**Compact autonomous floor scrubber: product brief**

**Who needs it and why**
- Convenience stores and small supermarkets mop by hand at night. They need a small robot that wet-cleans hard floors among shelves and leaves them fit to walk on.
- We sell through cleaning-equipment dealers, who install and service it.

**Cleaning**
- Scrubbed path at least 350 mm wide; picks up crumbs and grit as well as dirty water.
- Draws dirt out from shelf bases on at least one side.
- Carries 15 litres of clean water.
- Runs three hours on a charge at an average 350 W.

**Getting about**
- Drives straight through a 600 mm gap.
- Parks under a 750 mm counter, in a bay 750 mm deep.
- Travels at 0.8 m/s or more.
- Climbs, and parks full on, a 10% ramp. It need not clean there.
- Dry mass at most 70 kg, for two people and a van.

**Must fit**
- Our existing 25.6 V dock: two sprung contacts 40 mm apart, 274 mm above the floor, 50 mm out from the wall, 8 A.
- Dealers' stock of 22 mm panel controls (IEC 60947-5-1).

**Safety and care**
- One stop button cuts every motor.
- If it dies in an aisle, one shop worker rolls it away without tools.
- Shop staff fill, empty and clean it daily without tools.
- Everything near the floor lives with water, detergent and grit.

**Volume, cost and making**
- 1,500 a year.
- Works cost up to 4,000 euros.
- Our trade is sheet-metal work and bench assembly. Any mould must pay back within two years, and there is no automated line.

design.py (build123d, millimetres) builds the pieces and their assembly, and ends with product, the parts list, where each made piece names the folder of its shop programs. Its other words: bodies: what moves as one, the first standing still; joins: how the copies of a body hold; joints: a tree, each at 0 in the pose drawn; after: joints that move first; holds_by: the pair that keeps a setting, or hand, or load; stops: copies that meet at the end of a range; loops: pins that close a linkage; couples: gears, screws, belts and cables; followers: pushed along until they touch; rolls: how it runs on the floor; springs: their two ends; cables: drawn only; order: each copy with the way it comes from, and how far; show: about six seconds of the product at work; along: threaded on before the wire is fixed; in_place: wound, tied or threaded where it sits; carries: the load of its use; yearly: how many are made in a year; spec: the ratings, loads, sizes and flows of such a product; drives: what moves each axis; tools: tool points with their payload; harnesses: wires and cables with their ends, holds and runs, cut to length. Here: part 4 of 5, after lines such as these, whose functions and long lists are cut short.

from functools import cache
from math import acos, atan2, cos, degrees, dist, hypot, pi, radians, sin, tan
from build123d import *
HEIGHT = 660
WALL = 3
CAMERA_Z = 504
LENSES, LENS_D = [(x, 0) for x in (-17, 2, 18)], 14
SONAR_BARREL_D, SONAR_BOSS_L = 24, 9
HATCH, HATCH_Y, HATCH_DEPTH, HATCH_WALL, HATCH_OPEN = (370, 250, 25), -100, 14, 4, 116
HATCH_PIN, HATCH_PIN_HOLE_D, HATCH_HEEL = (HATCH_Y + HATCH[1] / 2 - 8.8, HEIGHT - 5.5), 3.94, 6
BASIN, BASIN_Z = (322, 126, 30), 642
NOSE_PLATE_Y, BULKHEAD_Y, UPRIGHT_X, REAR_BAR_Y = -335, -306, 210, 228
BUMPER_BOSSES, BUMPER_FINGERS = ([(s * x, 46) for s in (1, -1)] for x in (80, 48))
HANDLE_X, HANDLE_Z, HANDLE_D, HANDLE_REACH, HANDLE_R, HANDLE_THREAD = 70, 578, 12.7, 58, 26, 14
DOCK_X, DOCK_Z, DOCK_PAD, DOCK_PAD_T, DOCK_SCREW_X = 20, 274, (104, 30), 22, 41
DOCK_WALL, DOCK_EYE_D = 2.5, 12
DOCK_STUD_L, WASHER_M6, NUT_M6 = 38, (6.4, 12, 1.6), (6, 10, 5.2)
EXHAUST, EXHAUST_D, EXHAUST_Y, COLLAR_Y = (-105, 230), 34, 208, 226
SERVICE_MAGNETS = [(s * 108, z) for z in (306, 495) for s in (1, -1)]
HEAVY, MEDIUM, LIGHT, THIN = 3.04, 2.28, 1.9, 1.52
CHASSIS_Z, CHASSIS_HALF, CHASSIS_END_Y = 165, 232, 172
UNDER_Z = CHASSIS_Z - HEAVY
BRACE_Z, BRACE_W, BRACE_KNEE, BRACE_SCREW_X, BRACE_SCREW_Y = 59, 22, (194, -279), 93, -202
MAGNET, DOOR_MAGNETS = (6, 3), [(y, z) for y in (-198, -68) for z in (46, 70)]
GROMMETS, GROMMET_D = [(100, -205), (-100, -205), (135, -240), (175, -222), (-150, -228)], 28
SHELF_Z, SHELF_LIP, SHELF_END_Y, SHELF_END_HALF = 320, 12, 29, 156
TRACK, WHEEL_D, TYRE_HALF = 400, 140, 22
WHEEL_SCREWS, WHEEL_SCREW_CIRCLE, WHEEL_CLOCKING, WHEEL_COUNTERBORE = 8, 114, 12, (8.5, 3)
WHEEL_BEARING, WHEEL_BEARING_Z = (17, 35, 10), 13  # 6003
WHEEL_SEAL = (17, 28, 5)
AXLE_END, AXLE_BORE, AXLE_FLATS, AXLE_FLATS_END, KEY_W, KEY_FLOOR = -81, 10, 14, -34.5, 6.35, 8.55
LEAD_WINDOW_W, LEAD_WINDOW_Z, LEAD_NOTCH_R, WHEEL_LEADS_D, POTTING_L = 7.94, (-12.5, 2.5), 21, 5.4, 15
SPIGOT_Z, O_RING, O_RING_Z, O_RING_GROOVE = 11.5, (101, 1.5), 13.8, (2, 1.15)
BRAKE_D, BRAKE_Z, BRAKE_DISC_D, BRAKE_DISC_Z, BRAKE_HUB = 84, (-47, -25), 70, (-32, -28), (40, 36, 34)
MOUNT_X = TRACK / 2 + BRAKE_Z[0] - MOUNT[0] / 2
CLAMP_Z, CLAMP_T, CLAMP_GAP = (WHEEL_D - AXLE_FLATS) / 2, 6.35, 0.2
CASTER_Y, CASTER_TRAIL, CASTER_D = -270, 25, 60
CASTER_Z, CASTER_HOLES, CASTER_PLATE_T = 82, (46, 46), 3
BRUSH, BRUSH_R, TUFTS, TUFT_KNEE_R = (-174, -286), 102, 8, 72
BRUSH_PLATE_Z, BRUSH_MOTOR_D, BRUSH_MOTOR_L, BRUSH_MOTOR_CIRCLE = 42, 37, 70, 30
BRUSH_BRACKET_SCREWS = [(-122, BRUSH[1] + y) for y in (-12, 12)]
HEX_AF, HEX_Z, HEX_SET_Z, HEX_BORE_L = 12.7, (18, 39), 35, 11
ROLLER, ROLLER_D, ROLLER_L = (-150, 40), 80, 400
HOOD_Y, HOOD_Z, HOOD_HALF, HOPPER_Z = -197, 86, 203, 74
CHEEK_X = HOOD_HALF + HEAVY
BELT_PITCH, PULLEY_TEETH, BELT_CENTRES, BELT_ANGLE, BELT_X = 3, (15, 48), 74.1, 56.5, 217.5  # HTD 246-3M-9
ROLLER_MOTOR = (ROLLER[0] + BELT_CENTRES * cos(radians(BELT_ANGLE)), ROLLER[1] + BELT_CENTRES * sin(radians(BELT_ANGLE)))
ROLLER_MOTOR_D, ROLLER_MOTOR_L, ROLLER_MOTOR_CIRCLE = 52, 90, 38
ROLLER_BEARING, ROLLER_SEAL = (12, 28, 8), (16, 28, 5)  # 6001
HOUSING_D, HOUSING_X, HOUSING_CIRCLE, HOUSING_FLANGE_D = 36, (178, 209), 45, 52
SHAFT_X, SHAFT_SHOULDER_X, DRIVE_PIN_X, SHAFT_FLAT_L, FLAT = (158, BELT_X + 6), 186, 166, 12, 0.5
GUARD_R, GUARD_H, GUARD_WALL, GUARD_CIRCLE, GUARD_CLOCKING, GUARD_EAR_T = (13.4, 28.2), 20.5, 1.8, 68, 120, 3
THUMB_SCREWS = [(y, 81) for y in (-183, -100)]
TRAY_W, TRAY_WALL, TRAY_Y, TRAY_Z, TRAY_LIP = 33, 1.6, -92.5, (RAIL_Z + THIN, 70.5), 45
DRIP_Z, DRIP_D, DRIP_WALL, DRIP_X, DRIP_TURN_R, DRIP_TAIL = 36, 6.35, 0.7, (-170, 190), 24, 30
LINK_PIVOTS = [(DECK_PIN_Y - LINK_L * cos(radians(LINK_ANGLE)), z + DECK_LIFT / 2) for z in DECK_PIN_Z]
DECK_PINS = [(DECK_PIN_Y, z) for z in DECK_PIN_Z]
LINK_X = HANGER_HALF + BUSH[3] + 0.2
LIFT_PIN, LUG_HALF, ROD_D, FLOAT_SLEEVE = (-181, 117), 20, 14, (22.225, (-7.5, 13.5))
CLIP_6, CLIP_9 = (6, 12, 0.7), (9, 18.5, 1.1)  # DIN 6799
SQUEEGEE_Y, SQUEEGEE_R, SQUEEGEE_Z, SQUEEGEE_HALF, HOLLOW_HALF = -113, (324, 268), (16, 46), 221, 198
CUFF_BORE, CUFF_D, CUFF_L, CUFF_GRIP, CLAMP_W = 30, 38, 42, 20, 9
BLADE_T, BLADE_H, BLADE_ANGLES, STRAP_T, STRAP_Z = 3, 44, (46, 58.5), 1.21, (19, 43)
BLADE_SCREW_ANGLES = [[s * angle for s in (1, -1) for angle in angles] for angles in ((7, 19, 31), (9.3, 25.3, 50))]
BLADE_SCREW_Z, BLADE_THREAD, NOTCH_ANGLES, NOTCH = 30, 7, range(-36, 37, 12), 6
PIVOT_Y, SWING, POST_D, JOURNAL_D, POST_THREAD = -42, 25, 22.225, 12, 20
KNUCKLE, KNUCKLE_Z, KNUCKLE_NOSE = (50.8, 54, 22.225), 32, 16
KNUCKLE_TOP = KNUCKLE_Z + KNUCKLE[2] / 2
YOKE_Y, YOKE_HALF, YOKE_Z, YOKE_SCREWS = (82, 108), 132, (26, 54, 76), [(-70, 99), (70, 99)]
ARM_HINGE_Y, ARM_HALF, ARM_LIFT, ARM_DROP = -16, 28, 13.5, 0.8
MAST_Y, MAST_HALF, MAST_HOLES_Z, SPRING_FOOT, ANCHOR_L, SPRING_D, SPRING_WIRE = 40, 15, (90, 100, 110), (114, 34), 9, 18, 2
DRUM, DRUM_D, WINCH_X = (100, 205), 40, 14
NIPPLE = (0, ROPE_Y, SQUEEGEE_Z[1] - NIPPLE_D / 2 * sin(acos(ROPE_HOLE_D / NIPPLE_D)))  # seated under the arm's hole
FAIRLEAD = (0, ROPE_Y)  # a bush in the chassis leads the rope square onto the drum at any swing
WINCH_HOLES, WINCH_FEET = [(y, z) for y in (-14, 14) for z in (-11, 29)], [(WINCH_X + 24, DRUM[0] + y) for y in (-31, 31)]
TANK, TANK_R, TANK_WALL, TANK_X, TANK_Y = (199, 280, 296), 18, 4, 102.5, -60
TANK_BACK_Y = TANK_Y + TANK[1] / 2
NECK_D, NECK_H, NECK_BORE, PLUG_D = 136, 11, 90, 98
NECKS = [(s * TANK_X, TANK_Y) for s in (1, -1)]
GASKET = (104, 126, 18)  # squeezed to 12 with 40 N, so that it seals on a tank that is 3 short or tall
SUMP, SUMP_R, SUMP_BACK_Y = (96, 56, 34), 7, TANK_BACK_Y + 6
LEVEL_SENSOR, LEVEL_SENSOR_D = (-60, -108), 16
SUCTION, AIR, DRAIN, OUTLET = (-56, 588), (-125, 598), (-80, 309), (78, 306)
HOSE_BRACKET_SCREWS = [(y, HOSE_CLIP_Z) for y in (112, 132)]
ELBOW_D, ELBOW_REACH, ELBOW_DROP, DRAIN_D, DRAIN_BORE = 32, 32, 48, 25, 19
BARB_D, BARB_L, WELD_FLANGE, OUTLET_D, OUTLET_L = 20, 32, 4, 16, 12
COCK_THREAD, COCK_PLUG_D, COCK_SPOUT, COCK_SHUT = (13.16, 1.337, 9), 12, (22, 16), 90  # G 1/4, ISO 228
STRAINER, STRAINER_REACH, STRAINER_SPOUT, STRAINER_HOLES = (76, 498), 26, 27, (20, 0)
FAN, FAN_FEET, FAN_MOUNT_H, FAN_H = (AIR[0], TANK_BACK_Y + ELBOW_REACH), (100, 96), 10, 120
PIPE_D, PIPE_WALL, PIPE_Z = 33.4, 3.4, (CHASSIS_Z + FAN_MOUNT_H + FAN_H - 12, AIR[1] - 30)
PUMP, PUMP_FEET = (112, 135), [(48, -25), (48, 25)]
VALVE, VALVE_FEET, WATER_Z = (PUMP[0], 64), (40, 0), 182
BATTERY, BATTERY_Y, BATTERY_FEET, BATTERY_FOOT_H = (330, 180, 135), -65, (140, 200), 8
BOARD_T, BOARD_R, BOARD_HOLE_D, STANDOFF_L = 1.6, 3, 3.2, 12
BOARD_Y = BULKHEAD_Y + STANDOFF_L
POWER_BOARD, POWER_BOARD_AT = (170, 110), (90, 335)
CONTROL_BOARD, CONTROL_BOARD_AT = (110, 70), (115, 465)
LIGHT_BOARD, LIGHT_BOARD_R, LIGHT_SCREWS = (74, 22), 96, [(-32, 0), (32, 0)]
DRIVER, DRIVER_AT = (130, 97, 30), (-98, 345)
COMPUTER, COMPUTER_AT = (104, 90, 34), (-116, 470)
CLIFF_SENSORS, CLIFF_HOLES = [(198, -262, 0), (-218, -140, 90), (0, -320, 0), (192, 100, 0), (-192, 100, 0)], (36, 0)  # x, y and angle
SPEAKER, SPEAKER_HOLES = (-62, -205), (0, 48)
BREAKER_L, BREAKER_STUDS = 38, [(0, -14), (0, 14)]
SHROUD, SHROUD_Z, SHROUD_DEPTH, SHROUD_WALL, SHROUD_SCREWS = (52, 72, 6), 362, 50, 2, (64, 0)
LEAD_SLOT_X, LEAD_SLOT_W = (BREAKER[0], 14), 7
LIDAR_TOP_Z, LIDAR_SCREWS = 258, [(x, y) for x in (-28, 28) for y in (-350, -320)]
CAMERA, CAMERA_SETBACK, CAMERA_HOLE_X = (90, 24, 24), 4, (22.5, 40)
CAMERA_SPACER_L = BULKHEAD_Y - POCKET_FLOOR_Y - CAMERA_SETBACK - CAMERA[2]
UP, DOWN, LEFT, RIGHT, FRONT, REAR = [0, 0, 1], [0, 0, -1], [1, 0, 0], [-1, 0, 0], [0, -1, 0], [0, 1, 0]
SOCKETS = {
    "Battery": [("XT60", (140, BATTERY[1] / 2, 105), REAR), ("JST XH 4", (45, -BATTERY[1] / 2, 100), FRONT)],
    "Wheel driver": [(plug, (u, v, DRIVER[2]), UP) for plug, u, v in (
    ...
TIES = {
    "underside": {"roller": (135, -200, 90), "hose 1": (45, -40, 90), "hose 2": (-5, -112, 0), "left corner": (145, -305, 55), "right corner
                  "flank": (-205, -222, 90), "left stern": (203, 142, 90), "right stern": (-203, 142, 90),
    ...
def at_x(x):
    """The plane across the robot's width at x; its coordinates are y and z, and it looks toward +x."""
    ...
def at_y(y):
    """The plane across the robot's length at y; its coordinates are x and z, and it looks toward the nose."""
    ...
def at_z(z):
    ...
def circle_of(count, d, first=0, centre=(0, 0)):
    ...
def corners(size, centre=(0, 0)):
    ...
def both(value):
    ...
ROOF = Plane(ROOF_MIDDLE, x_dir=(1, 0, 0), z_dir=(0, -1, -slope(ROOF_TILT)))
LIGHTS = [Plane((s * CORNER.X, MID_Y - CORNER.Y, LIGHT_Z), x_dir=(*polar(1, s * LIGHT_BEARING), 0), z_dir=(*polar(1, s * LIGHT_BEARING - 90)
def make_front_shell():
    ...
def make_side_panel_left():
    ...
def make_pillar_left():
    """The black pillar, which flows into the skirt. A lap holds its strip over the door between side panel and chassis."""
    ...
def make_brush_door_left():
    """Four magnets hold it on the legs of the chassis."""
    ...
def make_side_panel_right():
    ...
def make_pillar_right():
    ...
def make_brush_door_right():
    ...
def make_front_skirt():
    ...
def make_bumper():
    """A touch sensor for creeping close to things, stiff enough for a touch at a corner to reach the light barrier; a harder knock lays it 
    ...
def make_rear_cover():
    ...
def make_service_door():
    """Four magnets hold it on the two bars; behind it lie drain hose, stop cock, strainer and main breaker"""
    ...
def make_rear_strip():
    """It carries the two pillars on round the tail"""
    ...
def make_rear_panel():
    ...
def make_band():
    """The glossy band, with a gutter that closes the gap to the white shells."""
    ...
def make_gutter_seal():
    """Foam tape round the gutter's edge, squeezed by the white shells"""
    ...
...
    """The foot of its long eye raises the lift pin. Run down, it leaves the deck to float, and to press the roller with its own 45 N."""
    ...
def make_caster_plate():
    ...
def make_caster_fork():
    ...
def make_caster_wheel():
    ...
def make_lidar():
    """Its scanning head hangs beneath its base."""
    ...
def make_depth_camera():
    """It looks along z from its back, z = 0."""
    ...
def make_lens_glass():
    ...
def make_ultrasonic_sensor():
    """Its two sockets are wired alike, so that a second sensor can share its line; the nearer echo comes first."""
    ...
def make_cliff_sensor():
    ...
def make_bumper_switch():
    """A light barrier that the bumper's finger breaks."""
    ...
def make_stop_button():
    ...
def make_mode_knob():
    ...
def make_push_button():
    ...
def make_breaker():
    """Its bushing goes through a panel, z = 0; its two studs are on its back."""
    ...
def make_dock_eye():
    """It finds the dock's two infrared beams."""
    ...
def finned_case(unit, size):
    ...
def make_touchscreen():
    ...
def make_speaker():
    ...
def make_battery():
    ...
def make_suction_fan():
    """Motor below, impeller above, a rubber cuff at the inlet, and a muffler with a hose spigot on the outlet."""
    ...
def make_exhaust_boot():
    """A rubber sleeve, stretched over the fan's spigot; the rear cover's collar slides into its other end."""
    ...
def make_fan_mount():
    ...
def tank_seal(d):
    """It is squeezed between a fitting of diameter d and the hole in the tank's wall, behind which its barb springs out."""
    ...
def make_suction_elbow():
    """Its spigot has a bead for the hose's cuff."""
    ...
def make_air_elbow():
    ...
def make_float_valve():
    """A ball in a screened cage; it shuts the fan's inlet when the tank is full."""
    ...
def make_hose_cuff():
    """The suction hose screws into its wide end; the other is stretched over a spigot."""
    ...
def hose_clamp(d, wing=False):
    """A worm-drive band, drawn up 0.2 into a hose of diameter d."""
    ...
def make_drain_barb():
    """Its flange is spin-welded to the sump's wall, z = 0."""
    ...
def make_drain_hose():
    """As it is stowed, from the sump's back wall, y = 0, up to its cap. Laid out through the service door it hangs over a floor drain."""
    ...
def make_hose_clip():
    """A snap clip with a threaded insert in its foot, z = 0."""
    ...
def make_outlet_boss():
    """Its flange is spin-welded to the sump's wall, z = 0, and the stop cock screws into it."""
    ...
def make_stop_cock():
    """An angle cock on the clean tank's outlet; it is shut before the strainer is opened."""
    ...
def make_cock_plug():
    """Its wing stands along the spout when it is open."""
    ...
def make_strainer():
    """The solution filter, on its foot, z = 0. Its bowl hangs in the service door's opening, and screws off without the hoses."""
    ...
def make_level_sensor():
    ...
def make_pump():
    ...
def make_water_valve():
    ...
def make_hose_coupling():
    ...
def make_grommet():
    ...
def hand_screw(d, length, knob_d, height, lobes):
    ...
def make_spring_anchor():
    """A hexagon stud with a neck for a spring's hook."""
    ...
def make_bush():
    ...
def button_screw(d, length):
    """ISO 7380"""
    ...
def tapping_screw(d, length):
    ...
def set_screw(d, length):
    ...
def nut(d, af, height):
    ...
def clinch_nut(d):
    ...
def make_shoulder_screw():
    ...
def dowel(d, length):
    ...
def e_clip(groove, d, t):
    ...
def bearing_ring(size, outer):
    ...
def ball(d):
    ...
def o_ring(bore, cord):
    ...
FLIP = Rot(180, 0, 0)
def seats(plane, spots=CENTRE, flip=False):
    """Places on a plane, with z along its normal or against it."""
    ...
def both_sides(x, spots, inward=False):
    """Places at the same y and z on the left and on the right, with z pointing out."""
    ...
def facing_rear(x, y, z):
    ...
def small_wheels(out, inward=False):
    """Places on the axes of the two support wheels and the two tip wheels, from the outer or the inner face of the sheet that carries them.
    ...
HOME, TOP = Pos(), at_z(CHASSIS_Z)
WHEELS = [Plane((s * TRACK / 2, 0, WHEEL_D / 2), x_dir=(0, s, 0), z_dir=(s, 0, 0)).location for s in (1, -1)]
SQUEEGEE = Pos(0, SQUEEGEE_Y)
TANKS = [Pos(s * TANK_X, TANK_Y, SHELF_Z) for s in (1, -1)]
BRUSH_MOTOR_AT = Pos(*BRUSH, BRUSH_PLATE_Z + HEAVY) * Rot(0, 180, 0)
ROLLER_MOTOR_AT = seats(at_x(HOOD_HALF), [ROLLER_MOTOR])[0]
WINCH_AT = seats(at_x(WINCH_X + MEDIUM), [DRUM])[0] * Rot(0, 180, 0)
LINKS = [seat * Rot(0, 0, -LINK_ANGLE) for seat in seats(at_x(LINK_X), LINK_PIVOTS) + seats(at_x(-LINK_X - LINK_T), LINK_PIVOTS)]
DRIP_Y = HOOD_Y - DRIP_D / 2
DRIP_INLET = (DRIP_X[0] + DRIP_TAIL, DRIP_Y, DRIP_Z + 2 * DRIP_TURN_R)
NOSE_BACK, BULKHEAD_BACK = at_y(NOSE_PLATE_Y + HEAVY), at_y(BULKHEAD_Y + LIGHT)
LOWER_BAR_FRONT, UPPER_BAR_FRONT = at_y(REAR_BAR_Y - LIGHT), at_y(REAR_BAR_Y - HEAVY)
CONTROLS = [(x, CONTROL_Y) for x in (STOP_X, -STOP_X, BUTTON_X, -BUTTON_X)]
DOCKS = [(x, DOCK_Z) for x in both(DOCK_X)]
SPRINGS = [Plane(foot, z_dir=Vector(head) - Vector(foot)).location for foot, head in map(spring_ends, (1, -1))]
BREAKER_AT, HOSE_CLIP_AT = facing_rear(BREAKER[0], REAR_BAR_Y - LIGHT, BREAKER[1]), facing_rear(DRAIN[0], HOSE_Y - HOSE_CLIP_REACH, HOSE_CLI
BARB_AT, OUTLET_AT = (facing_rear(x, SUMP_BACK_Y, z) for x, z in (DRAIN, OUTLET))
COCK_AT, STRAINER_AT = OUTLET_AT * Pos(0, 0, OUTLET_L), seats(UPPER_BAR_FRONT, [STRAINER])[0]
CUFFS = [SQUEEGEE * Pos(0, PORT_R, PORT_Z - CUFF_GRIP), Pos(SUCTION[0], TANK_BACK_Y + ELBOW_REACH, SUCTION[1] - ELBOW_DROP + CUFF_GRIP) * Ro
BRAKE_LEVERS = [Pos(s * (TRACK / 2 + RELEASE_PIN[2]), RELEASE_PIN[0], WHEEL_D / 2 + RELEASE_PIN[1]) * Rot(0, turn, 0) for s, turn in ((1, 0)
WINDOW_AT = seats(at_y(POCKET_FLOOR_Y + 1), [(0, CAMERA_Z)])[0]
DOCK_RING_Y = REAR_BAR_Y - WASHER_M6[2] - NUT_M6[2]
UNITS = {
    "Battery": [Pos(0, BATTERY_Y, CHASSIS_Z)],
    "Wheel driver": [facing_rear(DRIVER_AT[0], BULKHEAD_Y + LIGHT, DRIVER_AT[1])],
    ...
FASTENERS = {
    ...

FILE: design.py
    "hanger": ("Screw M6x12", seats(TOP, HANGER_HOLES)),
    "caster": ("Screw M6x12", seats(at_z(CASTER_Z - CASTER_PLATE_T), corners(CASTER_HOLES, (0, CASTER_Y)), True)),
    "brush bracket": ("Screw M4x8", seats(TOP, BRUSH_BRACKET_SCREWS)),
    "brush motor": ("Screw M3x8", seats(Pos(*BRUSH, BRUSH_PLATE_Z), BRUSH_MOTOR_HOLES, True)),
    "brush driver": ("Set screw M3x4", seats(at_y(BRUSH[1] + 3 - FLAT + 4), [(BRUSH[0], HEX_SET_Z)], True)),
    "side brush": ("Screw M4x10", seats(at_z(HEX_Z[0] - 4), [BRUSH], True)),
    "roller motor": ("Screw M4x8", seats(ROLLER_MOTOR_AT * Pos(0, 0, HEAVY), ROLLER_MOTOR_HOLES)),
    "belt guard": ("Screw M3x6", seats(at_x(CHEEK_X + GUARD_EAR_T), GUARD_SCREWS)),
    "housing": ("Screw M3x6", seats(seats(at_x(HOUSING_X[1]), [ROLLER])[0], HOUSING_HOLES)),
    "motor pulley": ("Set screw M3x4", [Pos(BELT_X + PULLEY_SCREW_Z, ROLLER_MOTOR[0], ROLLER_MOTOR[1] + 3 - FLAT + 4)]),
    "roller pulley": ("Set screw M3x8", [Pos(BELT_X, ROLLER[0], ROLLER[1] + ROLLER_BEARING[0] / 2 - FLAT + 8)]),
    "idler stub": ("Screw M6x12", seats(at_x(-CHEEK_X - HEAVY), [ROLLER], True)),
    "pivot clips": ("Clip 6", both_sides(LINK_CLIP_X + 0.05, LINK_PIVOTS)),
    "deck clips": ("Clip 6", both_sides(LINK_CLIP_X + 0.05, DECK_PINS)),
    "lift clips": ("Clip 6", both_sides(LIFT_CLIP_X + 0.05, [LIFT_PIN])),
    "arm clips": ("Clip 6", both_sides(ARM_CLIP_X + 0.05, [(ARM_HINGE_Y, KNUCKLE_Z)])),
    "actuator": ("Screw M5x10", seats(TOP.offset(5), ACTUATOR_HOLES)),
    "post": ("Screw M10x20", seats(TOP, [(0, PIVOT_Y)])),
    "yoke": ("Screw M5x8", seats(at_z(UNDER_Z - HEAVY), YOKE_SCREWS, True)),
    "anchors": ("Spring anchor M4x5", seats(at_y(YOKE_Y[0]), [(x, SPRING_FOOT[1]) for x in both(SPRING_FOOT[0])])),
    "support brackets": ("Screw M4x10", seats(SQUEEGEE * Pos(0, 0, SQUEEGEE_Z[1] + MEDIUM), SUPPORT_SCREWS)),
    "blades": ("Thumb screw M4x10", [SQUEEGEE * seats(radial(angle, rear).offset(STRAP_R[rear] + rear * STRAP_T), [(0, BLADE_SCREW_Z)], not rear)[0] for rear in (0, 1) for angle in BLADE_SCREW_ANGLES[rear]]),
    "hose clip": ("Screw M4x8", [HOSE_CLIP_AT * Pos(0, 0, -HEAVY) * FLIP]),
    "hose bracket": ("Screw M4x6", seats(at_x(-UPRIGHT_X), HOSE_BRACKET_SCREWS, True)),
    "strainer": ("Screw M4x8", seats(at_y(REAR_BAR_Y), corners(STRAINER_HOLES, STRAINER), True)),
    "terminal cover": ("Tapping screw 3.5x13", seats(at_y(REAR_BAR_Y), corners(SHROUD_SCREWS, (0, SHROUD_Z)), True)),
    "winch bracket": ("Screw M5x8", seats(TOP.offset(MEDIUM), WINCH_FEET)),
    "winch": ("Screw M4x8", seats(WINCH_AT * Pos(0, 0, MEDIUM), WINCH_HOLES)),
    "drum": ("Set screw M3x8", [Pos(0, DRUM[0], DRUM[1] + 4 - FLAT + 8)]),
    "fan": ("Screw M5x8", seats(TOP.offset(FAN_MOUNT_H + 3), corners(FAN_FEET, FAN))),
    "pump": ("Screw M4x10", seats(TOP.offset(4), PUMP_HOLES)),
    "valve": ("Screw M4x10", seats(TOP.offset(4), corners(VALVE_FEET, VALVE))),
    "battery": ("Screw M6x16", seats(TOP.offset(BATTERY_FOOT_H), BATTERY_HOLES)),
    "boards": ("Screw M3x6", seats(at_y(BOARD_Y + BOARD_T), BOARD_POSTS, True)),
    "cases": ("Screw M4x6", seats(BULKHEAD_BACK.offset(-2), case_holes(DRIVER, DRIVER_AT) + case_holes(COMPUTER, COMPUTER_AT), True)),
    "lidar": ("Screw M3x6", seats(at_z(LIDAR_TOP_Z + LIGHT), LIDAR_SCREWS)),
    "floor camera": ("Screw M3x6", seats(CAMERA_TAB.offset(-LIGHT), [(x, 0) for x in both(CAMERA_HOLE_X[0])], True)),
    "forward camera": ("Screw M3x30", seats(BULKHEAD_BACK, [(x, CAMERA_Z) for x in both(CAMERA_HOLE_X[1])], True)),

    "cliff sensors": ("Screw M3x6", seats(at_z(UNDER_Z - 2), CLIFF_SCREWS, True)),
    "lookouts": ("Screw M3x6", [place for lookout in LOOKOUTS for place in seats(lookout.offset(2), corners(CLIFF_HOLES))]),
    "bumper switches": ("Screw M3x6", seats(at_y(NOSE_PLATE_Y - 2), SWITCH_SCREWS)),
    "speaker": ("Screw M3x6", seats(TOP.offset(2), corners(SPEAKER_HOLES, SPEAKER))),
    "idler plate": ("Thumb screw M4x8", seats(at_x(-CHEEK_X - HEAVY), THUMB_SCREWS, True)),
    "fan mounts": ("Fan mount M5x6", seats(TOP, corners(FAN_FEET, FAN))),
}
# The sets that go into clinch nuts: (what lies between head and nut, the sheets that carry the nuts)
UPRIGHTS = ["Left upright", "Right upright"]
CLINCHED = {
    **{use: (foot + HEAVY, ["Chassis"]) for use, foot in {"uprights": LIGHT, "actuator": 5, "winch bracket": MEDIUM, "fan mounts": 0, "pump": 4, "valve": 4, "battery": BATTERY_FOOT_H, "yoke": HEAVY}.items()},
    "shelf": (2 * LIGHT, UPRIGHTS), "upper bar": (HEAVY + LIGHT, UPRIGHTS), "top": (WALL + LIGHT, UPRIGHTS),
    "bulkhead": (2 * LIGHT, ["Bulkhead"]), "cases": (2 + LIGHT, ["Bulkhead"]),
    "lower bar": (2 * LIGHT, ["Lower bar"]), "rear cover, low": (WALL + LIGHT, ["Lower bar"]), "rear cover, high": (WALL + HEAVY, ["Upper bar"]),
    "hanger": (2 * HEAVY, ["Caster hanger"]), "caster": (CASTER_PLATE_T + HEAVY, ["Caster hanger"]),
    "brush bracket": (2 * HEAVY, ["Brush bracket"]), "idler plate": (2 * HEAVY, ["Open cheek"]),
}
FASTENERS |= {f"{use} nuts": (f"Clinch nut {kind.split()[-1].partition('x')[0]}", [place * Pos(0, 0, -CLINCHED[use][0]) * FLIP for place in places])
              for use, (kind, places) in FASTENERS.items() if use in CLINCHED}


def fasteners(name, piece):
    return [place * piece for kind, places in FASTENERS.values() if kind == name for place in places]


def copies(places, piece):
    return [place * piece for place in places]


def in_wheels(piece, *heights):
    return [wheel * Pos(0, 0, z) * piece for wheel in WHEELS for z in heights or [0]]


if __name__ == "__main__":
    wheel_bearings = (-WHEEL_BEARING_Z - WHEEL_BEARING[2], WHEEL_BEARING_Z)
    roller_bearings = [seats(at_x(x), [ROLLER])[0] for x in (SHAFT_SHOULDER_X, HOUSING_X[1] - ROLLER_BEARING[2], -ROLLER_L / 2)]
    lights = [light.location for light in LIGHTS]
    assembly = Compound(children=[
        HOME * make_chassis(),  # Chassis-1
        *copies([Pos(0, 0, BRACE_Z) * Rot(0, turn, 0) for turn in (0, 180)], make_corner_brace()),  # Corner brace
        HOME * make_upright_left(),  # Left upright-1
        HOME * make_upright_right(),  # Right upright-1
        HOME * make_bulkhead(),  # Bulkhead-1
        HOME * make_shelf(),  # Shelf-1
        HOME * make_lower_bar(),  # Lower bar-1
        HOME * make_upper_bar(),  # Upper bar-1
        Pos(0, REAR_BAR_Y, HANDLE_Z) * make_handle(),  # Handle-1
        HOME * make_front_shell(),  # Front shell-1
        HOME * make_side_panel_left(),  # Left side panel-1
        HOME * make_side_panel_right(),  # Right side panel-1
        HOME * make_pillar_left(),  # Left pillar-1
        HOME * make_pillar_right(),  # Right pillar-1
        HOME * make_brush_door_left(),  # Left brush door-1
        HOME * make_brush_door_right(),  # Right brush door-1
        *copies(both_sides(CHASSIS_HALF, DOOR_MAGNETS) + seats(at_y(REAR_BAR_Y), SERVICE_MAGNETS, True), dowel(*MAGNET)),  # Magnet
        HOME * make_front_skirt(),  # Front skirt-1
        HOME * make_bumper(),  # Bumper-1
        *copies(seats(NOSE_BACK, BUMPER_BOSSES), make_bumper_sleeve()),  # Bumper sleeve
        *copies(seats(NOSE_BACK, BUMPER_BOSSES, True), ring(5.3, 10, 1)),  # Bumper washer
        *copies(seats(at_y(NOSE_PLATE_Y), BUMPER_BOSSES), make_bumper_spring()),  # Bumper spring
        *copies(UNITS["Bumper sensor"], make_bumper_switch()),  # Bumper sensor
        HOME * make_rear_cover(),  # Rear cover-1
        HOME * make_service_door(),  # Service door-1
        HOME * make_rear_strip(),  # Rear strip-1
        HOME * make_rear_panel(),  # Rear panel-1
        HOME * make_band(),  # Band-1
        HOME * make_gutter_seal(),  # Gutter seal-1
        HOME * make_top_cover(),  # Top cover-1
        HOME * make_hatch(),  # Hatch-1
        *copies(both_sides(HATCH[0] / 2 - 6, [HATCH_PIN]), dowel(4, 10)),  # Hatch pin
        WINDOW_AT * make_camera_window(),  # Camera window-1
        *copies(seats(WINDOW_AT, LENSES), make_lens_glass()),  # Lens glass
        ROOF.location * make_roof_window(),  # Roof window-1
        *copies(lights, make_light_guide()),  # Light guide
        *copies(lights, make_light_insert()),  # Light insert
        *copies([light * Pos(0, 0, LIGHT_BOARD_R - BOARD_T) for light in lights], make_light_board()),  # Light board
        *copies(UNITS["Ultrasonic sensor"], make_ultrasonic_sensor()),  # Ultrasonic sensor
        *copies([place * Pos(0, 0, -grip) * FLIP for place, grip in zip(UNITS["Ultrasonic sensor"], [SONAR_BOSS_L] * 4 + [WALL] * 2)], nut(SONAR_BARREL_D, 30, 5)),  # Sensor nut
        UNITS["Lidar"][0] * make_lidar(),  # Lidar-1
        *copies(UNITS["Depth camera"], make_depth_camera()),  # Depth camera
        *copies(seats(at_y(BULKHEAD_Y), [(x, CAMERA_Z) for x in both(CAMERA_HOLE_X[1])]), ring(3.2, 7, CAMERA_SPACER_L)),  # Camera spacer
        *copies(UNITS["Cliff sensor"], make_cliff_sensor()),  # Cliff sensor
        UNITS["Stop button"][0] * make_stop_button(),  # Stop button-1
        UNITS["Mode knob"][0] * make_mode_knob(),  # Mode knob-1
        *copies(UNITS["Push button"], make_push_button()),  # Push button
        *copies(seats(at_z(HEIGHT - WALL), CONTROLS, True), nut(22, 27, 3)),  # Panel nut
        UNITS["Touchscreen"][0] * make_touchscreen(),  # Touchscreen-1
        facing_rear(0, REAR_BAR_Y, DOCK_Z) * make_dock_carrier(),  # Dock carrier-1
        *copies(seats(at_y(REAR_BAR_Y + DOCK_PAD_T), DOCKS, True), make_dock_contact()),  # Dock contact
        *copies(seats(at_y(REAR_BAR_Y), DOCKS) + small_wheels(0), ring(*WASHER_M6)),  # Washer M6
        *copies(seats(at_y(DOCK_RING_Y + NUT_M6[2]), DOCKS) + seats(at_y(DOCK_RING_Y - 1), DOCKS) + small_wheels(0, True), nut(*NUT_M6)),  # Nut M6
        UNITS["Dock eye"][0] * make_dock_eye(),  # Dock eye-1
        BREAKER_AT * make_breaker(),  # Main breaker-1
        seats(LOWER_BAR_FRONT, [(0, SHROUD_Z)])[0] * make_terminal_cover(),  # Terminal cover-1
        *copies([UNITS["Dock eye"][0] * Pos(0, 0, -DOCK_WALL) * FLIP, BREAKER_AT * Pos(0, 0, LIGHT)], nut(12, 15, 3)),  # Bushing nut
        *in_wheels(make_tyre()),  # Tyre
        *in_wheels(make_wheel_rim()),  # Wheel rim
        *in_wheels(make_outer_cover()),  # Outer cover
        *copies([wheel * Rot(0, 0, 2 * WHEEL_CLOCKING) * FLIP for wheel in WHEELS], make_inner_cover()),  # Inner cover
        *in_wheels(make_axle()),  # Axle
        *in_wheels(make_stator()),  # Wheel stator
        *in_wheels(make_magnet_ring()),  # Wheel rotor
        *in_wheels(ring(40, 50, 1.5), -WHEEL_BEARING_Z),  # Encoder ring
        *in_wheels(bearing_ring(WHEEL_BEARING, False), *wheel_bearings),  # Wheel bearing inner
        *in_wheels(bearing_ring(WHEEL_BEARING, True), *wheel_bearings),  # Wheel bearing outer
        *in_wheels(ring(*WHEEL_SEAL), wheel_bearings[0] - WHEEL_SEAL[2] - 0.3),  # Wheel seal
        *in_wheels(o_ring(*O_RING), *both(O_RING_Z)),  # O-ring
        *in_wheels(ring(WHEEL_LEADS_D + 0.4, AXLE_BORE - 0.06, POTTING_L), AXLE_END),  # Potting
        *in_wheels(make_wheel_brake()),  # Wheel brake
        *copies(BRAKE_LEVERS, make_brake_lever()),  # Brake lever
        *copies([wheel * Rot(0, 0, 2 * WHEEL_CLOCKING) for wheel in WHEELS], make_brake_disc()),  # Brake disc
        *copies(seats(at_z(CLAMP_Z + CLAMP_GAP), corners((-2 * MOUNT_X, 0))), make_wheel_mount()),  # Wheel mount
        Pos(0, 0, CLAMP_Z) * make_axle_beam(),  # Axle beam-1
        HOME * make_caster_hanger(),  # Caster hanger-1
        Pos(0, CASTER_Y, CASTER_Z) * make_caster_plate(),  # Caster plate-1
        Pos(0, CASTER_Y, CASTER_Z) * make_caster_fork(),  # Caster fork-1
        seats(Plane.YZ, [(CASTER_Y + CASTER_TRAIL, CASTER_D / 2)])[0] * make_caster_wheel(),  # Caster wheel-1
        HOME * make_brush_bracket(),  # Brush bracket-1
        BRUSH_MOTOR_AT * motor_case("Brush motor", BRUSH_MOTOR_D, BRUSH_MOTOR_L, 12, 6, circle_of(6, BRUSH_MOTOR_CIRCLE), 3),  # Brush motor-1
        BRUSH_MOTOR_AT * motor_shaft(6, 15),  # Brush motor shaft-1
        Pos(*BRUSH) * make_brush_driver(),  # Brush driver-1
        Pos(*BRUSH) * make_side_brush(),  # Side brush-1
        HOME * make_deck_hood(),  # Deck hood-1
        at_x(HOOD_HALF).location * make_drive_cheek(),  # Drive cheek-1
        at_x(-CHEEK_X).location * make_open_cheek(),  # Open cheek-1
        at_x(-CHEEK_X - HEAVY).location * make_idler_plate(),  # Idler plate-1
        *fasteners("Thumb screw M4x8", hand_screw(4, 8, 16, 9.5, 12)),  # Thumb screw M4x8
        HOME * make_tray_rail(),  # Tray rail-1
        HOME * make_ramp(),  # Ramp-1
        HOME * make_deck_bridge(),  # Deck bridge-1
        HOME * make_lift_lug(),  # Lift lug-1
        Pos(0, DRIP_Y, DRIP_Z) * Rot(90, 0, 0) * make_drip_bar(),  # Drip bar-1
        Pos(DRIP_X[1], DRIP_Y, DRIP_Z) * ball(5),  # Sealing ball-1
        seats(at_x(DRIP_INLET[0]), [DRIP_INLET[1:]])[0] * make_hose_coupling(),  # Hose coupling-1
        seats(at_x(HOUSING_X[1]), [ROLLER])[0] * make_bearing_housing(),  # Bearing housing-1
        *copies(roller_bearings, bearing_ring(ROLLER_BEARING, False)),  # Roller bearing inner
        *copies(roller_bearings, bearing_ring(ROLLER_BEARING, True)),  # Roller bearing outer
        seats(at_x(HOUSING_X[0] + 1), [ROLLER])[0] * ring(*ROLLER_SEAL),  # Roller seal-1
        seats(at_x(SHAFT_SHOULDER_X), [ROLLER])[0] * make_drive_shaft(),  # Drive shaft-1
        Pos(DRIVE_PIN_X, ROLLER[0], ROLLER[1] - 15) * dowel(4, 30),  # Drive pin-1
        seats(at_x(-CHEEK_X), [ROLLER])[0] * make_idler_stub(),  # Idler stub-1
        roller_bearings[2] * make_idler_cap(),  # Idler cap-1
        seats(Plane.YZ, [ROLLER])[0] * make_roller_brush(),  # Roller brush-1
        Pos(0, TRAY_Y, TRAY_Z[1]) * make_debris_tray(),  # Debris tray-1
        ROLLER_MOTOR_AT * motor_case("Roller motor", ROLLER_MOTOR_D, ROLLER_MOTOR_L, 20, 6, ROLLER_MOTOR_HOLES, 4),  # Roller motor-1
        ROLLER_MOTOR_AT * motor_shaft(6, 20),  # Roller motor shaft-1
        seats(at_x(BELT_X), [ROLLER_MOTOR])[0] * make_motor_pulley(),  # Motor pulley-1
        seats(at_x(BELT_X), [ROLLER])[0] * make_roller_pulley(),  # Roller pulley-1
        seats(at_x(BELT_X), [ROLLER])[0] * Rot(0, 0, BELT_ANGLE) * make_belt(),  # Belt-1
        seats(at_x(CHEEK_X), [ROLLER])[0] * Rot(0, 0, BELT_ANGLE) * make_belt_guard(),  # Belt guard-1
        *copies(LINKS, make_link()),  # Link
        *copies(both_sides(LINK_X, LINK_PIVOTS) + both_sides(LINK_X, DECK_PINS) + seats(at_z(UNDER_Z), [FAIRLEAD]), make_bush()),  # Bush
        *copies(seats(Plane.YZ, LINK_PIVOTS + DECK_PINS), make_link_pin()),  # Link pin
        Pos(0, LIFT_PIN[0], CHASSIS_Z) * make_actuator(),  # Deck actuator-1
        Pos(0, *LIFT_PIN) * make_actuator_rod(),  # Actuator rod-1
        Pos(0, *LIFT_PIN) * make_float_sleeve(),  # Float sleeve-1
        seats(Plane.YZ, [LIFT_PIN])[0] * make_lift_pin(),  # Lift pin-1
        Pos(0, PIVOT_Y) * make_pivot_post(),  # Pivot post-1
        HOME * make_swing_yoke(),  # Swing yoke-1
        *fasteners("Spring anchor M4x5", make_spring_anchor()),  # Spring anchor M4x5
        Pos(0, PIVOT_Y, KNUCKLE_Z) * make_knuckle(),  # Knuckle-1
        Pos(0, PIVOT_Y, KNUCKLE_TOP - KNUCKLE[2] - CLIP_9[2] - 0.15) * e_clip(*CLIP_9),  # Clip 9-1
        HOME * make_squeegee_arm(),  # Squeegee arm-1
        seats(Plane.YZ, [(ARM_HINGE_Y, KNUCKLE_Z)])[0] * make_arm_pin(),  # Arm pin-1
        HOME * make_spring_mast(),  # Spring mast-1
        *copies(SPRINGS, make_centring_spring()),  # Centring spring
        SQUEEGEE * make_squeegee_body(),  # Squeegee body-1
        SQUEEGEE * make_front_blade(),  # Front blade-1
        SQUEEGEE * make_rear_blade(),  # Rear blade-1
        SQUEEGEE * make_front_strap(),  # Front strap-1
        SQUEEGEE * make_rear_strap(),  # Rear strap-1
        *fasteners("Thumb screw M4x10", hand_screw(4, 10, 16, 9.5, 12)),  # Thumb screw M4x10
        SQUEEGEE * make_support_bracket_left(),  # Left support bracket-1
        SQUEEGEE * make_support_bracket_right(),  # Right support bracket-1
        *copies(seats(SQUEEGEE * Pos(0, 0, SQUEEGEE_Z[1] + MEDIUM), KNOBS), hand_screw(6, 12, 30, 20, 5)),  # Hand knob
        *copies(small_wheels(WASHER_M6[2] + 0.2), make_support_hub()),  # Support hub
        *copies(small_wheels(WASHER_M6[2] + 0.2), make_support_tyre()),  # Support tyre
        *copies(small_wheels(WASHER_M6[2]), make_shoulder_screw()),  # Shoulder screw
        HOME * make_winch_bracket(),  # Winch bracket-1
        WINCH_AT * make_winch_motor(),  # Winch motor-1
        WINCH_AT * motor_shaft(8, 22),  # Winch shaft-1
        seats(Plane.YZ, [DRUM])[0] * make_rope_drum(),  # Rope drum-1
        Pos(*NIPPLE) * make_rope_nipple(),  # Rope nipple-1
        TANKS[0] * make_clean_tank(),  # Clean tank-1
        TANKS[1] * make_recovery_tank(),  # Recovery tank-1
        *copies(seats(at_z(SHELF_Z + TANK[2] + NECK_H), NECKS), make_tank_plug()),  # Tank plug
        *copies(seats(at_z(BASIN_Z - 0.5), NECKS, True), ring(*GASKET)),  # Neck gasket
        *copies(UNITS["Level sensor"], make_level_sensor()),  # Level sensor
        Pos(SUCTION[0], TANK_BACK_Y, SUCTION[1]) * make_suction_elbow(),  # Suction elbow-1
        Pos(AIR[0], TANK_BACK_Y, AIR[1]) * make_air_elbow(),  # Air elbow-1
        Pos(AIR[0], TANK_BACK_Y - 46, AIR[1]) * make_float_valve(),  # Float valve-1
        Pos(*FAN, PIPE_Z[0]) * make_air_pipe(),  # Air pipe-1
        *copies(CUFFS, make_hose_cuff()),  # Hose cuff
        *copies([cuff * Pos(0, 0, CUFF_GRIP / 2) for cuff in CUFFS], hose_clamp(CUFF_D, wing=True)),  # Cuff clamp
        BARB_AT * make_drain_barb(),  # Drain barb-1
        Pos(DRAIN[0], SUMP_BACK_Y, DRAIN[1]) * make_drain_hose(),  # Drain hose-1
        BARB_AT * Pos(0, 0, BARB_L / 2) * Rot(0, 0, 90) * hose_clamp(DRAIN_D),  # Drain clamp-1
        HOME * make_hose_bracket(),  # Hose bracket-1
        HOSE_CLIP_AT * make_hose_clip(),  # Hose clip-1
        OUTLET_AT * make_outlet_boss(),  # Outlet boss-1
        COCK_AT * make_stop_cock(),  # Stop cock-1
        COCK_AT * make_cock_plug(),  # Cock plug-1
        STRAINER_AT * make_strainer(),  # Strainer-1

        *copies(UNITS["Level sensor"], tank_seal(LEVEL_SENSOR_D)),  # Tank seal 16
        *copies(seats(at_y(TANK_BACK_Y), [SUCTION, AIR], True), tank_seal(ELBOW_D)),  # Tank seal 32
        UNITS["Suction fan"][0] * make_suction_fan(),  # Suction fan-1
        facing_rear(EXHAUST[0], EXHAUST_Y - 15, EXHAUST[1]) * make_exhaust_boot(),  # Exhaust boot-1
        *fasteners("Fan mount M5x6", make_fan_mount()),  # Fan mount M5x6
        UNITS["Pump"][0] * make_pump(),  # Pump-1
        UNITS["Water valve"][0] * make_water_valve(),  # Water valve-1
        UNITS["Battery"][0] * make_battery(),  # Battery-1
        facing_rear(POWER_BOARD_AT[0], BOARD_Y, POWER_BOARD_AT[1]) * make_power_board(),  # Power board-1
        facing_rear(CONTROL_BOARD_AT[0], BOARD_Y, CONTROL_BOARD_AT[1]) * make_control_board(),  # Control board-1
        *copies(seats(at_y(BULKHEAD_Y), BOARD_POSTS, True), ring(3, 4.2, STANDOFF_L)),  # Standoff
        UNITS["Wheel driver"][0] * finned_case("Wheel driver", DRIVER),  # Wheel driver-1
        UNITS["Computer"][0] * finned_case("Computer", COMPUTER),  # Computer-1
        Pos(*SPEAKER, CHASSIS_Z) * make_speaker(),  # Speaker-1
        *copies(seats(TOP, GROMMETS), make_grommet()),  # Grommet
        *fasteners("Screw M3x6", button_screw(3, 6)),  # Screw M3x6
        *fasteners("Screw M3x8", button_screw(3, 8)),  # Screw M3x8
        *fasteners("Screw M3x30", button_screw(3, 30)),  # Screw M3x30
        *fasteners("Screw M4x6", button_screw(4, 6)),  # Screw M4x6
        *fasteners("Screw M4x8", button_screw(4, 8)),  # Screw M4x8
        *fasteners("Screw M4x10", button_screw(4, 10)),  # Screw M4x10
        *fasteners("Screw M4x40", button_screw(4, 40)),  # Screw M4x40
        *fasteners("Screw M5x8", button_screw(5, 8)),  # Screw M5x8
        *fasteners("Screw M5x10", button_screw(5, 10)),  # Screw M5x10
        *fasteners("Screw M6x12", button_screw(6, 12)),  # Screw M6x12
        *fasteners("Screw M6x16", button_screw(6, 16)),  # Screw M6x16
        *fasteners("Screw M8x20", button_screw(8, 20)),  # Screw M8x20
        *fasteners("Screw M10x20", button_screw(10, 20)),  # Screw M10x20
        *fasteners("Tapping screw 2.9x9.5", tapping_screw(2.9, 9.5)),  # Tapping screw 2.9x9.5
        *fasteners("Tapping screw 3.5x13", tapping_screw(3.5, 13)),  # Tapping screw 3.5x13
        *fasteners("Tapping screw 4.8x13", tapping_screw(4.8, 13)),  # Tapping screw 4.8x13
        *fasteners("Tapping screw 4.8x16", tapping_screw(4.8, 16)),  # Tapping screw 4.8x16
        *fasteners("Tapping screw 4.8x38", tapping_screw(4.8, 38)),  # Tapping screw 4.8x38
        *fasteners("Set screw M3x4", set_screw(3, 4)),  # Set screw M3x4
        *fasteners("Set screw M3x8", set_screw(3, 8)),  # Set screw M3x8
        *fasteners("Clinch nut M4", clinch_nut(4)),  # Clinch nut M4
        *fasteners("Clinch nut M5", clinch_nut(5)),  # Clinch nut M5
        *fasteners("Clinch nut M6", clinch_nut(6)),  # Clinch nut M6
        *fasteners("Clip 6", e_clip(*CLIP_6)),  # Clip 6
    ])


# ======================================================================== Names of copies
def n(name, *numbers):
    return [f"{name}-{number}" for number in numbers or [1]]


def one(*names):
    return [f"{name}-1" for name in names]


def screws(*uses):
    """The copies in some sets of fasteners."""
    counts, names = {}, {}
    for use, (kind, places) in FASTENERS.items():
        first = counts.get(kind, 0)
        counts[kind] = first + len(places)
        names[use] = n(kind, *range(first + 1, counts[kind] + 1))
    return [name for use in uses for name in names[use]]


# ======================================================================== Wiring
LINK_NETS = ["+5V", "GND", "WAKE_1", "WAKE_2", "ROLLER_PWM", "ROLLER_FG", "PUMP_ON", "WINCH_1", "WINCH_2", "VALVE_ON",
             "VM_SENSE", "LIFT_1", "LIFT_2", "BRUSH_ON", "FAN_PWM", "RELAY_1_ON", "FAN_FG", "RELAY_2_ON", "STOP_SENSE", "BRUSH_SENSE", "+5V", "GND", "GND", "CANH", "CANL", "GND"]
NOSE_NETS = {
    "left light": ["+5V", "LIGHT"], "right light": ["+5V", "LIGHT"],
    "left sonar": ["+5V", "GND", "TRIG_L", "ECHO_L"], "right sonar": ["+5V", "GND", "TRIG_R", "ECHO_R"],
    "left cliff": ["+5V", "GND", "CLIFF_L"], "right cliff": ["+5V", "GND", "CLIFF_R"], "middle cliff": ["+5V", "GND", "CLIFF_M"],
    "left bumper": ["+5V", "GND", "BUMP_L"], "right bumper": ["+5V", "GND", "BUMP_R"],
    "left lookout": ["+5V", "GND", "AHEAD_L"], "right lookout": ["+5V", "GND", "AHEAD_R"],
}
REAR_NETS = {
    "left sonar": ["+5V", "GND", "TRIG_REAR_L", "ECHO_REAR_L"], "right sonar": ["+5V", "GND", "TRIG_REAR_R", "ECHO_REAR_R"],
    "left cliff": ["+5V", "GND", "CLIFF_REAR_L"], "right cliff": ["+5V", "GND", "CLIFF_REAR_R"], "eye": ["+5V", "GND", "BEAM_L", "BEAM_R"],
}
TOP_NETS = {"power button": ["WAKE_1", "WAKE_2"], "start button": ["START", "GND"], "knob": ["MODE_1", "MODE_2", "GND"]}
LEVEL_NETS = {"clean probe": ["+5V", "GND", "LEVEL_CLEAN"], "recovery probe": ["+5V", "GND", "LEVEL_DIRTY"]}
WHEEL_NETS = ["U", "V", "W", "+5V", "GND", "HALL_A", "HALL_B", "HALL_C", "COUNT_A", "COUNT_B"]
SUPPLIES = ["VBAT", "VB", "DOCK", "V_WHEELS", "V_ROLLER", "V_FAN", "V_VALVE", "VL", "+5V"]
CAN_NETS = ["CANH", "CANL", "GND"]
STOP_NETS = ["VL", "STOP_1", "VL", "STOP_2"]
DRIVER_NETS = [*CAN_NETS, "STOP_2"]
BMS_NETS = ["WAKE_1", "WAKE_2", "CANH", "CANL"]
ROLLER_NETS = ["V_ROLLER", "GND", "ROLLER_PWM", "ROLLER_FG"]
RIGHT_NETS = {"fan": ["V_FAN", "V_FAN", "GND", "GND", "FAN_PWM", "FAN_FG"], "side brush": ["BRUSH_A", "BRUSH_B"]}
LEFT_NETS = {"winch": ["WINCH_A", "WINCH_B"], "pump": ["PUMP_A", "PUMP_B"], "valve": ["V_VALVE", "VALVE"]}


def pin_order(units):
    """The nets of a board's plug that serves several units in turn."""
    return [net for nets in units.values() for net in nets]


def socket(unit, copy=1, number=1, **more):
    plug, mouth, out = SOCKETS[unit][number - 1]
    place = Plane(UNITS[unit][copy - 1] * socket_plane(mouth, out).location)
    return {"on": f"{unit}-{copy}", "by": plug, "at": list(place.origin), "out": list(place.z_dir), "row": list(place.x_dir), **more}


def header(board, ref, copy=1, **more):
    return {"board": f"{board} board-{copy}", "ref": ref, **more}


def loose_end(copy, by, at, out, **more):
    return {"on": copy, "by": by, "at": list(at), "out": out, **more}


def last_of(step):
    return screws(step)[-1] if step in FASTENERS else step


def harness(name, after, d, ends, runs, later=None, **contents):
    """Each bridge that a run names gets a tie round a bundle of diameter d. later: by step, the ends and ties that wait for it."""
    named = [stop for run in runs for stop in (run["via"] if isinstance(run, dict) else run)]
    holds = {tie: {"tie": f"{piece}-1", "at": list(plane.from_local_coords((u, v)) + Vector(side) * (d / 2 + 0.3)), "along": list(plane.x_dir * cos(radians(angle)) + plane.y_dir * sin(radians(angle)))}
             for face, (piece, plane, side) in TIE_FACES.items() for tie, (u, v, angle) in TIES[face].items() if tie in named}
    for step, stops in (later or {}).items():
        for stop in stops:
            (ends | holds)[stop]["after"] = last_of(step)
    return {"name": name, "after": last_of(after), "ends": ends, "holds": holds, "runs": runs, **contents}


def covered(cover, *via):
    return {"via": list(via), "cover": cover}


def wires(units, sizes, start="board"):
    """From the pins of one plug in turn to each unit. sizes: (size, amps) by unit or by net; the rest are signals."""
    colours = ["white", "yellow", "green", "blue", "orange", "violet", "grey", "brown"]
    pins = [(unit, pin, net) for unit, nets in units.items() for pin, net in enumerate(nets, 1)]
    listed = []
    for k, (unit, pin, net) in enumerate(pins, 1):
        size, amps = sizes.get(unit) or sizes.get(net) or ("AWG26", 0.05)
        colour = "black" if net == "GND" else "red" if net in SUPPLIES else colours[k % len(colours)]
        listed.append([net, f"{start}.{k}", f"{unit}.{pin}", f"{size} {colour}", amps])
    return listed


def ready_made(kind, d, amps=0):
    return [{"kind": kind, "d": d, "from": "a", "to": "b", **({"amps": amps} if amps else {})}]


def grommet(number):
    return [*GROMMETS[number - 1], CHASSIS_Z - HEAVY / 2]


def wheel_harness(k, side, s, length, above):
    """The motor's leads come out through the hollow axle, and are potted in its mouth."""
    axis = WHEEL_D / 2
    ends = {"motor": loose_end(f"Wheel stator-{k}", "lead", (s * (TRACK / 2 - 1.5), 0, axis + LEAD_NOTCH_R), DOWN), "driver": socket("Wheel driver", 1, k, fitted_in_place=True, keyed=f"{side} polarising key")}
    run = covered("sleeve", "motor", 250, *[[s * x, 0, axis] for x in (185, 136, 116)], [s * 88, -8, 100], [s * 88, -40, 150], f"{side} wheel 1", 83, f"{side} wheel 2", length, [s * 92, -188, 150], grommet(k), *above, "driver")
    return harness(f"{side.title()} wheel", "front shell", WHEEL_LEADS_D, ends, [run], wires=wires({"motor": WHEEL_NETS}, dict.fromkeys("UVW", ("AWG18 PTFE", 4.5)), "driver"))


def brake_harness(k, side, s, length, above):
    ends = {"brake": loose_end(f"Wheel brake-{k}", "lead", (s * (TRACK / 2 + BRAKE_Z[0] + 8), 0, (WHEEL_D + BRAKE_D) / 2), UP), "driver": socket("Wheel driver", 1, k + 4, keyed="both work together")}
    run = covered("sleeve", "brake", 132, [s * 162, -28, 138], [s * 120, -48, 152], f"{side} brake 1", 82, f"{side} brake 2", length, [s * 106, -190, 150], grommet(k), *above, "driver")
    return harness(f"{side.title()} brake", "front shell", 3.4, ends, [run], wires=wires({"brake": ["BRAKE_A", "BRAKE_B"]}, {"brake": ("AWG22", 0.45)}, "driver"))


def side_sonar_harness(k, side, s):
    ends = {"rear": socket("Ultrasonic sensor", k + 2, 2, keyed="either socket serves"), "side": socket("Ultrasonic sensor", k + 4, keyed="either socket serves")}
    run = covered("twisted", "rear", 135, [s * 144, 195, 182], [s * 156, 178, 150], [s * 182, 160, 137], "side")
    return harness(f"{side.title()} side sonar", "Sensor nut-6", 2.4, ends, [run], wires=wires({"side": REAR_NETS[f"{side} sonar"]}, {}, "rear"))


HOSE = ready_made("PU hose 6x4", 6)
COCK_MOUTH = (COCK_AT * Pos(0, *COCK_SPOUT)).position
STRAINER_MOUTHS = [(STRAINER_AT * Pos(x, 0, STRAINER_REACH)).position for x in both(STRAINER_SPOUT)]
HARNESSES = [
    harness("Link", "cases", 1, {"a": header("Power", "J10", exit=UP), "b": header("Control", "J1", exit=DOWN)}, [["a", 55, "b"]], cables=[{"kind": f"ribbon {len(LINK_NETS)}-way", "from": "a", "to": "b", "amps": 0.6}]),
    harness("Driver supply", "cases", 5, {"board": header("Power", "J3"), "driver": socket("Wheel driver", 1, 3)}, [["board", 105, [-17, -240, 372], "driver"]],
            wires=wires({"driver": ["GND", "V_WHEELS"]}, {"driver": ("AWG16 silicone", 9)})),
    harness("Driver bus", "cases", 2.4, {"board": header("Power", "J12"), "driver": socket("Wheel driver", 1, 4)}, [covered("twisted", "board", 125, [-30, -250, 392], "driver")], wires=wires({"driver": DRIVER_NETS}, {"STOP_2": ("AWG22", 0.05)})),
    harness("Computer supply", "cases", 3, {"board": header("Power", "J9"), "computer": socket("Computer", 1, 4)}, [covered("twisted", "board", 160, [-25, -235, 410], "computer")],
            wires=wires({"computer": ["VL", "GND"]}, {"computer": ("AWG20", 1.3)})),
    harness("Computer bus", "cases", 2.2, {"board": header("Control", "J5"), "computer": socket("Computer", 1, 5)}, [covered("twisted", "board", 105, [45, -270, 432], "bus", 140, [-45, -280, 418], [-85, -250, 422], "computer")],
            wires=wires({"computer": CAN_NETS}, {})),
    harness("Forward camera", "cases", 3.5, {"a": socket("Depth camera", 1), "b": socket("Computer", 1, 1, keyed="any port serves")}, [["a", 165, [-10, -250, 508], [-50, -220, 506], "b"]], cables=ready_made("USB cable", 3.5, 0.5)),
    harness("Floor camera", "cases", 3.5, {"a": socket("Depth camera", 2), "b": socket("Computer", 1, 2, keyed="any port serves")}, [["a", 220, [0, -295, 489], [-25, -240, 475], [-85, -218, 478], "b"]], cables=ready_made("USB cable", 3.5, 0.5)),
    harness("Lidar", "front shell", 4, {"a": socket("Lidar"), "b": socket("Computer", 1, 6)}, [["a", 135, [-4, -245, 272], [-9, -285, 305], "lidar", 245, [-12, -285, 385], [-50, -225, 400], [-105, -220, 420], "b"]],
            cables=ready_made("Cat6 slim patch cable", 4, 0.2)),
    harness("Speaker", "front shell", 2, {"unit": loose_end("Speaker-1", "lead", (*SPEAKER, CHASSIS_Z + 18), UP), "board": socket("Computer", 1, 7)},
            [covered("twisted", "unit", 100, [-85, -192, 196], "speaker 1", 215, [-175, -195, 185], [-180, -245, 275], "speaker 2", 155, [-175, -245, 425], "board")], wires=wires({"unit": ["SOUND_A", "SOUND_B"]}, {"unit": ("AWG26", 0.5)})),
    wheel_harness(1, "left", 1, 160, [[80, -228, 188], "left wheel 3", 210, [-25, -235, 200], [-55, -232, 285]]),
    wheel_harness(2, "right", -1, 235, [[-106, -228, 280]]),
    brake_harness(1, "left", 1, 180, [[88, -240, 186], "left brake 3", 235, [-45, -250, 200], [-80, -236, 285]]),
    brake_harness(2, "right", -1, 250, [[-128, -230, 280]]),
    harness("Nose", "front shell", 8.2, {
        "board": header("Control", "J2"), "middle cliff": socket("Cliff sensor", 3),
        **{name: end for k, side in ((1, "left"), (2, "right")) for name, end in {
            f"{side} light": header("Light", "J1", k), f"{side} sonar": socket("Ultrasonic sensor", k), f"{side} cliff": socket("Cliff sensor", k), f"{side} bumper": socket("Bumper sensor", k),
            f"{side} lookout": socket("Cliff sensor", k + len(CLIFF_SENSORS))}.items()}}, [
        covered("braid", "board", 95, [182, -255, 452], "riser 2", 105, "riser 1", 225, [190, -235, 245], [178, -218, 195], grommet(4), [171, -236, 149], "riser", 47, "left corner", 90, "nose 1"),
        ["nose 1", 45, "nose 2", 50, "nose 3", 50, "nose 4", 45, "nose 5", 100, [-125, -320, 122], "right corner", 120, [-195, -285, 155], "flank", 115, [-190, -175, 156], [-180, -150, 155], "right cliff"],
        ["riser 1", 135, [180, -285, 256], [168, -312, 258], "lookout 1"], ["lookout 1", 110, "lookout 2", 130, "lookout 3"], ["lookout 1", 70, [122, -322, 272], "left lookout"], ["lookout 3", 65, [-98, -322, 272], "right lookout"],
        ["riser", 60, [186, -243, 150], "left cliff"], ["left corner", 75, [172, -286, 143], "left light"], ["right corner", 75, [-178, -308, 154], [-178, -288, 143], "right light"],
        ["nose 1", 75, [118, -322, 122], "left sonar"], ["nose 5", 65, [-118, -326, 126], "right sonar"],
        ["nose 2", 80, [34, -322, 85], [46, -318, 56], "left bumper"], ["nose 4", 80, [-54, -322, 85], [-50, -318, 56], "right bumper"], ["nose 3", 75, [-14, -318, 125], [-4, -304, 146], "middle cliff"]],
        wires=wires(NOSE_NETS, dict.fromkeys(("left light", "right light"), ("AWG26", 0.12)))),
    harness("Roller", "deck clips", 5.2, {"board": header("Power", "J4"), "motor": loose_end("Roller motor-1", "lead", (HOOD_HALF - ROLLER_MOTOR_L, *ROLLER_MOTOR), RIGHT)},
            [covered("braid", "motor", 160, [84, -130, 108], [112, -160, 128], "roller", 200, [135, -226, 150], grommet(3), [138, -243, 265], "board")],
            wires=wires({"motor": ROLLER_NETS}, {**dict.fromkeys(ROLLER_NETS, ("AWG24 silicone", 0.02)), **dict.fromkeys(ROLLER_NETS[:2], ("AWG18 silicone", 5))})),
    harness("Actuator", "lift clips", 3, {"board": header("Power", "J7"), "unit": loose_end("Deck actuator-1", "lead", (0, LIFT_PIN[0] - 17, CHASSIS_Z + 118), FRONT)}, [covered("twisted", "unit", 100, [12, -235, 305], "board")],
            wires=wires({"unit": ["LIFT_A", "LIFT_B"]}, {"unit": ("AWG22", 0.5)})),
    harness("Right side", "valve", 7, {"board": header("Power", "J5"), "fan": socket("Suction fan"), "side brush": socket("Brush motor")}, [
        covered("braid", "board", 125, [2, -252, 286], [-28, -288, 279], "cross 1", 95, "cross 2", 105, [-190, -284, 275], "cross 3", 85, "right low 1", 100, "right low 2", 100, "right low 3", 125, [-182, 52, 228], [-146, 38, 208], "fan"),
        covered("sleeve", "cross 3", 190, [-185, -212, 245], grommet(5), [-154, -240, 152], "brush", 60, "side brush")],
        wires=wires(RIGHT_NETS, {"side brush": ("AWG22", 0.7), **dict.fromkeys(("V_FAN", "GND"), ("AWG18", 4.6))})),
    harness("Left side", "valve", 5, {"board": header("Power", "J6"), "winch": socket("Winch motor"), "pump": socket("Pump"), "valve": socket("Water valve")}, [
        covered("braid", "board", 145, [175, -215, 275], "left low 1", 100, "left low 2", 100, "left low 3"),
        ["left low 3", 200, [165, 85, 250], "winch"], ["left low 3", 135, [185, 115, 240], "pump"], ["left low 3", 125, [160, 60, 248], "valve"]],
        wires=wires(LEFT_NETS, {"winch": ("AWG22", 0.5), "pump": ("AWG22", 0.4), "valve": ("AWG24", 0.2)})),
    harness("Pump hose", "valve", 6, {"a": loose_end("Pump-1", "fitting", (PUMP[0], PUMP[1] - 26, WATER_Z), FRONT), "b": loose_end("Water valve-1", "fitting", (VALVE[0], VALVE[1] + 18, WATER_Z), REAR)}, [["a", 27, "b"]], cables=HOSE),
    harness("Deck hose", "valve", 6, {"a": loose_end("Water valve-1", "fitting", (*VALVE, CHASSIS_Z - 12), DOWN), "b": loose_end("Hose coupling-1", "fitting", (DRIP_INLET[0] + 14, *DRIP_INLET[1:]), LEFT)},
            [["a", 160, [90, 42, 120], [55, 0, 145], "hose 1", 105, [32, -98, 158], "hose 2", 195, [-60, -122, 142], [-92, -168, 108], "b"]], cables=HOSE),
    harness("Battery signals", "battery", 2.4, {"board": header("Power", "J11"), "battery": socket("Battery", 1, 2)}, [covered("twisted", "board", 140, [60, -220, 260], "battery")], wires=wires({"battery": BMS_NETS}, {})),
    harness("Tank hose", "upper bar", 6, {"a": loose_end("Stop cock-1", "fitting", COCK_MOUTH, UP), "b": loose_end("Strainer-1", "fitting", STRAINER_MOUTHS[0], RIGHT)},
            [["a", 250, [70, 118, 400], [30, 155, 468], [22, 188, 494], "b"]], cables=HOSE),
    harness("Strainer hose", "upper bar", 6, {"a": loose_end("Strainer-1", "fitting", STRAINER_MOUTHS[1], LEFT), "b": loose_end("Pump-1", "fitting", (*PUMP, CHASSIS_Z + 56), UP)},
            [["a", 190, [165, 178, 490], [198, 132, 450], "left hose", 230, [190, 124, 350], [125, 133, 285], "b"]], cables=HOSE),
    harness("Level", "@recovery tank", 3, {"board": header("Control", "J4"), "clean probe": socket("Level sensor", 1, keyed="white housing"), "recovery probe": socket("Level sensor", 2, keyed="black housing")},
            [["board", 65, [78, -274, 508], "level"], ["level", 205, [55, -235, 620], [44, -182, 640], "clean probe"], ["level", 240, [20, -245, 615], [-36, -182, 640], "recovery probe"]], wires=wires(LEVEL_NETS, {})),
    harness("Main", "battery", 9.5, {
        "board": header("Power", "J1"), "charge": header("Power", "J2"), "battery": socket("Battery"),
        **{pole: loose_end("Main breaker-1", "ring M5", (BREAKER_AT * Pos(*stud, -BREAKER_L - 2)).position, out, row=FRONT) for pole, stud, out in zip(("line", "load"), BREAKER_STUDS, (DOWN, LEFT))},
        **{pole: loose_end(f"Dock contact-{k}", "ring M6", (x, DOCK_RING_Y, z), UP, row=FRONT) for k, (pole, (x, z)) in enumerate(zip(("minus", "plus"), DOCKS), 1)}}, [
        ["board", 175, [125, -225, 285], [190, -190, 285], "left dock 1"], ["charge", 140, [182, -215, 298], "left dock 1"], ["left dock 1", 125, "left dock 2", 120, "left dock 3"], ["battery", 110, [160, 66, 272], "left dock 3"],
        ["left dock 3", 190, [194, 166, 288], [156, 208, 288], "dock 4", 60, "dock 5"],
        ["dock 5", 120, [32, 200, 296], [0, 186, 304], [LEAD_SLOT_X[0], 184, 326], "line"], ["dock 5", 145, [34, 200, 304], *[[LEAD_SLOT_X[1], 186, z] for z in (326, 366)], "load"],
        ["dock 5", 70, [35, 214, 310], "plus"], ["dock 5", 120, [25, 208, 312], [-10, 214, 314], "minus"]],
        later={"lower bar": ["dock 4", "dock 5", "line", "load", "plus", "minus"]},
        wires=[["GND", "board.1", "battery.1", "AWG12 silicone black", 25], ["VBAT", "battery.2", "line.1", "AWG12 silicone red", 25], ["VB", "load.1", "board.2", "AWG12 silicone red", 25],
               *wires({"minus": ["GND"], "plus": ["DOCK"]}, dict.fromkeys(("minus", "plus"), ("AWG16", 8)), "charge")]),
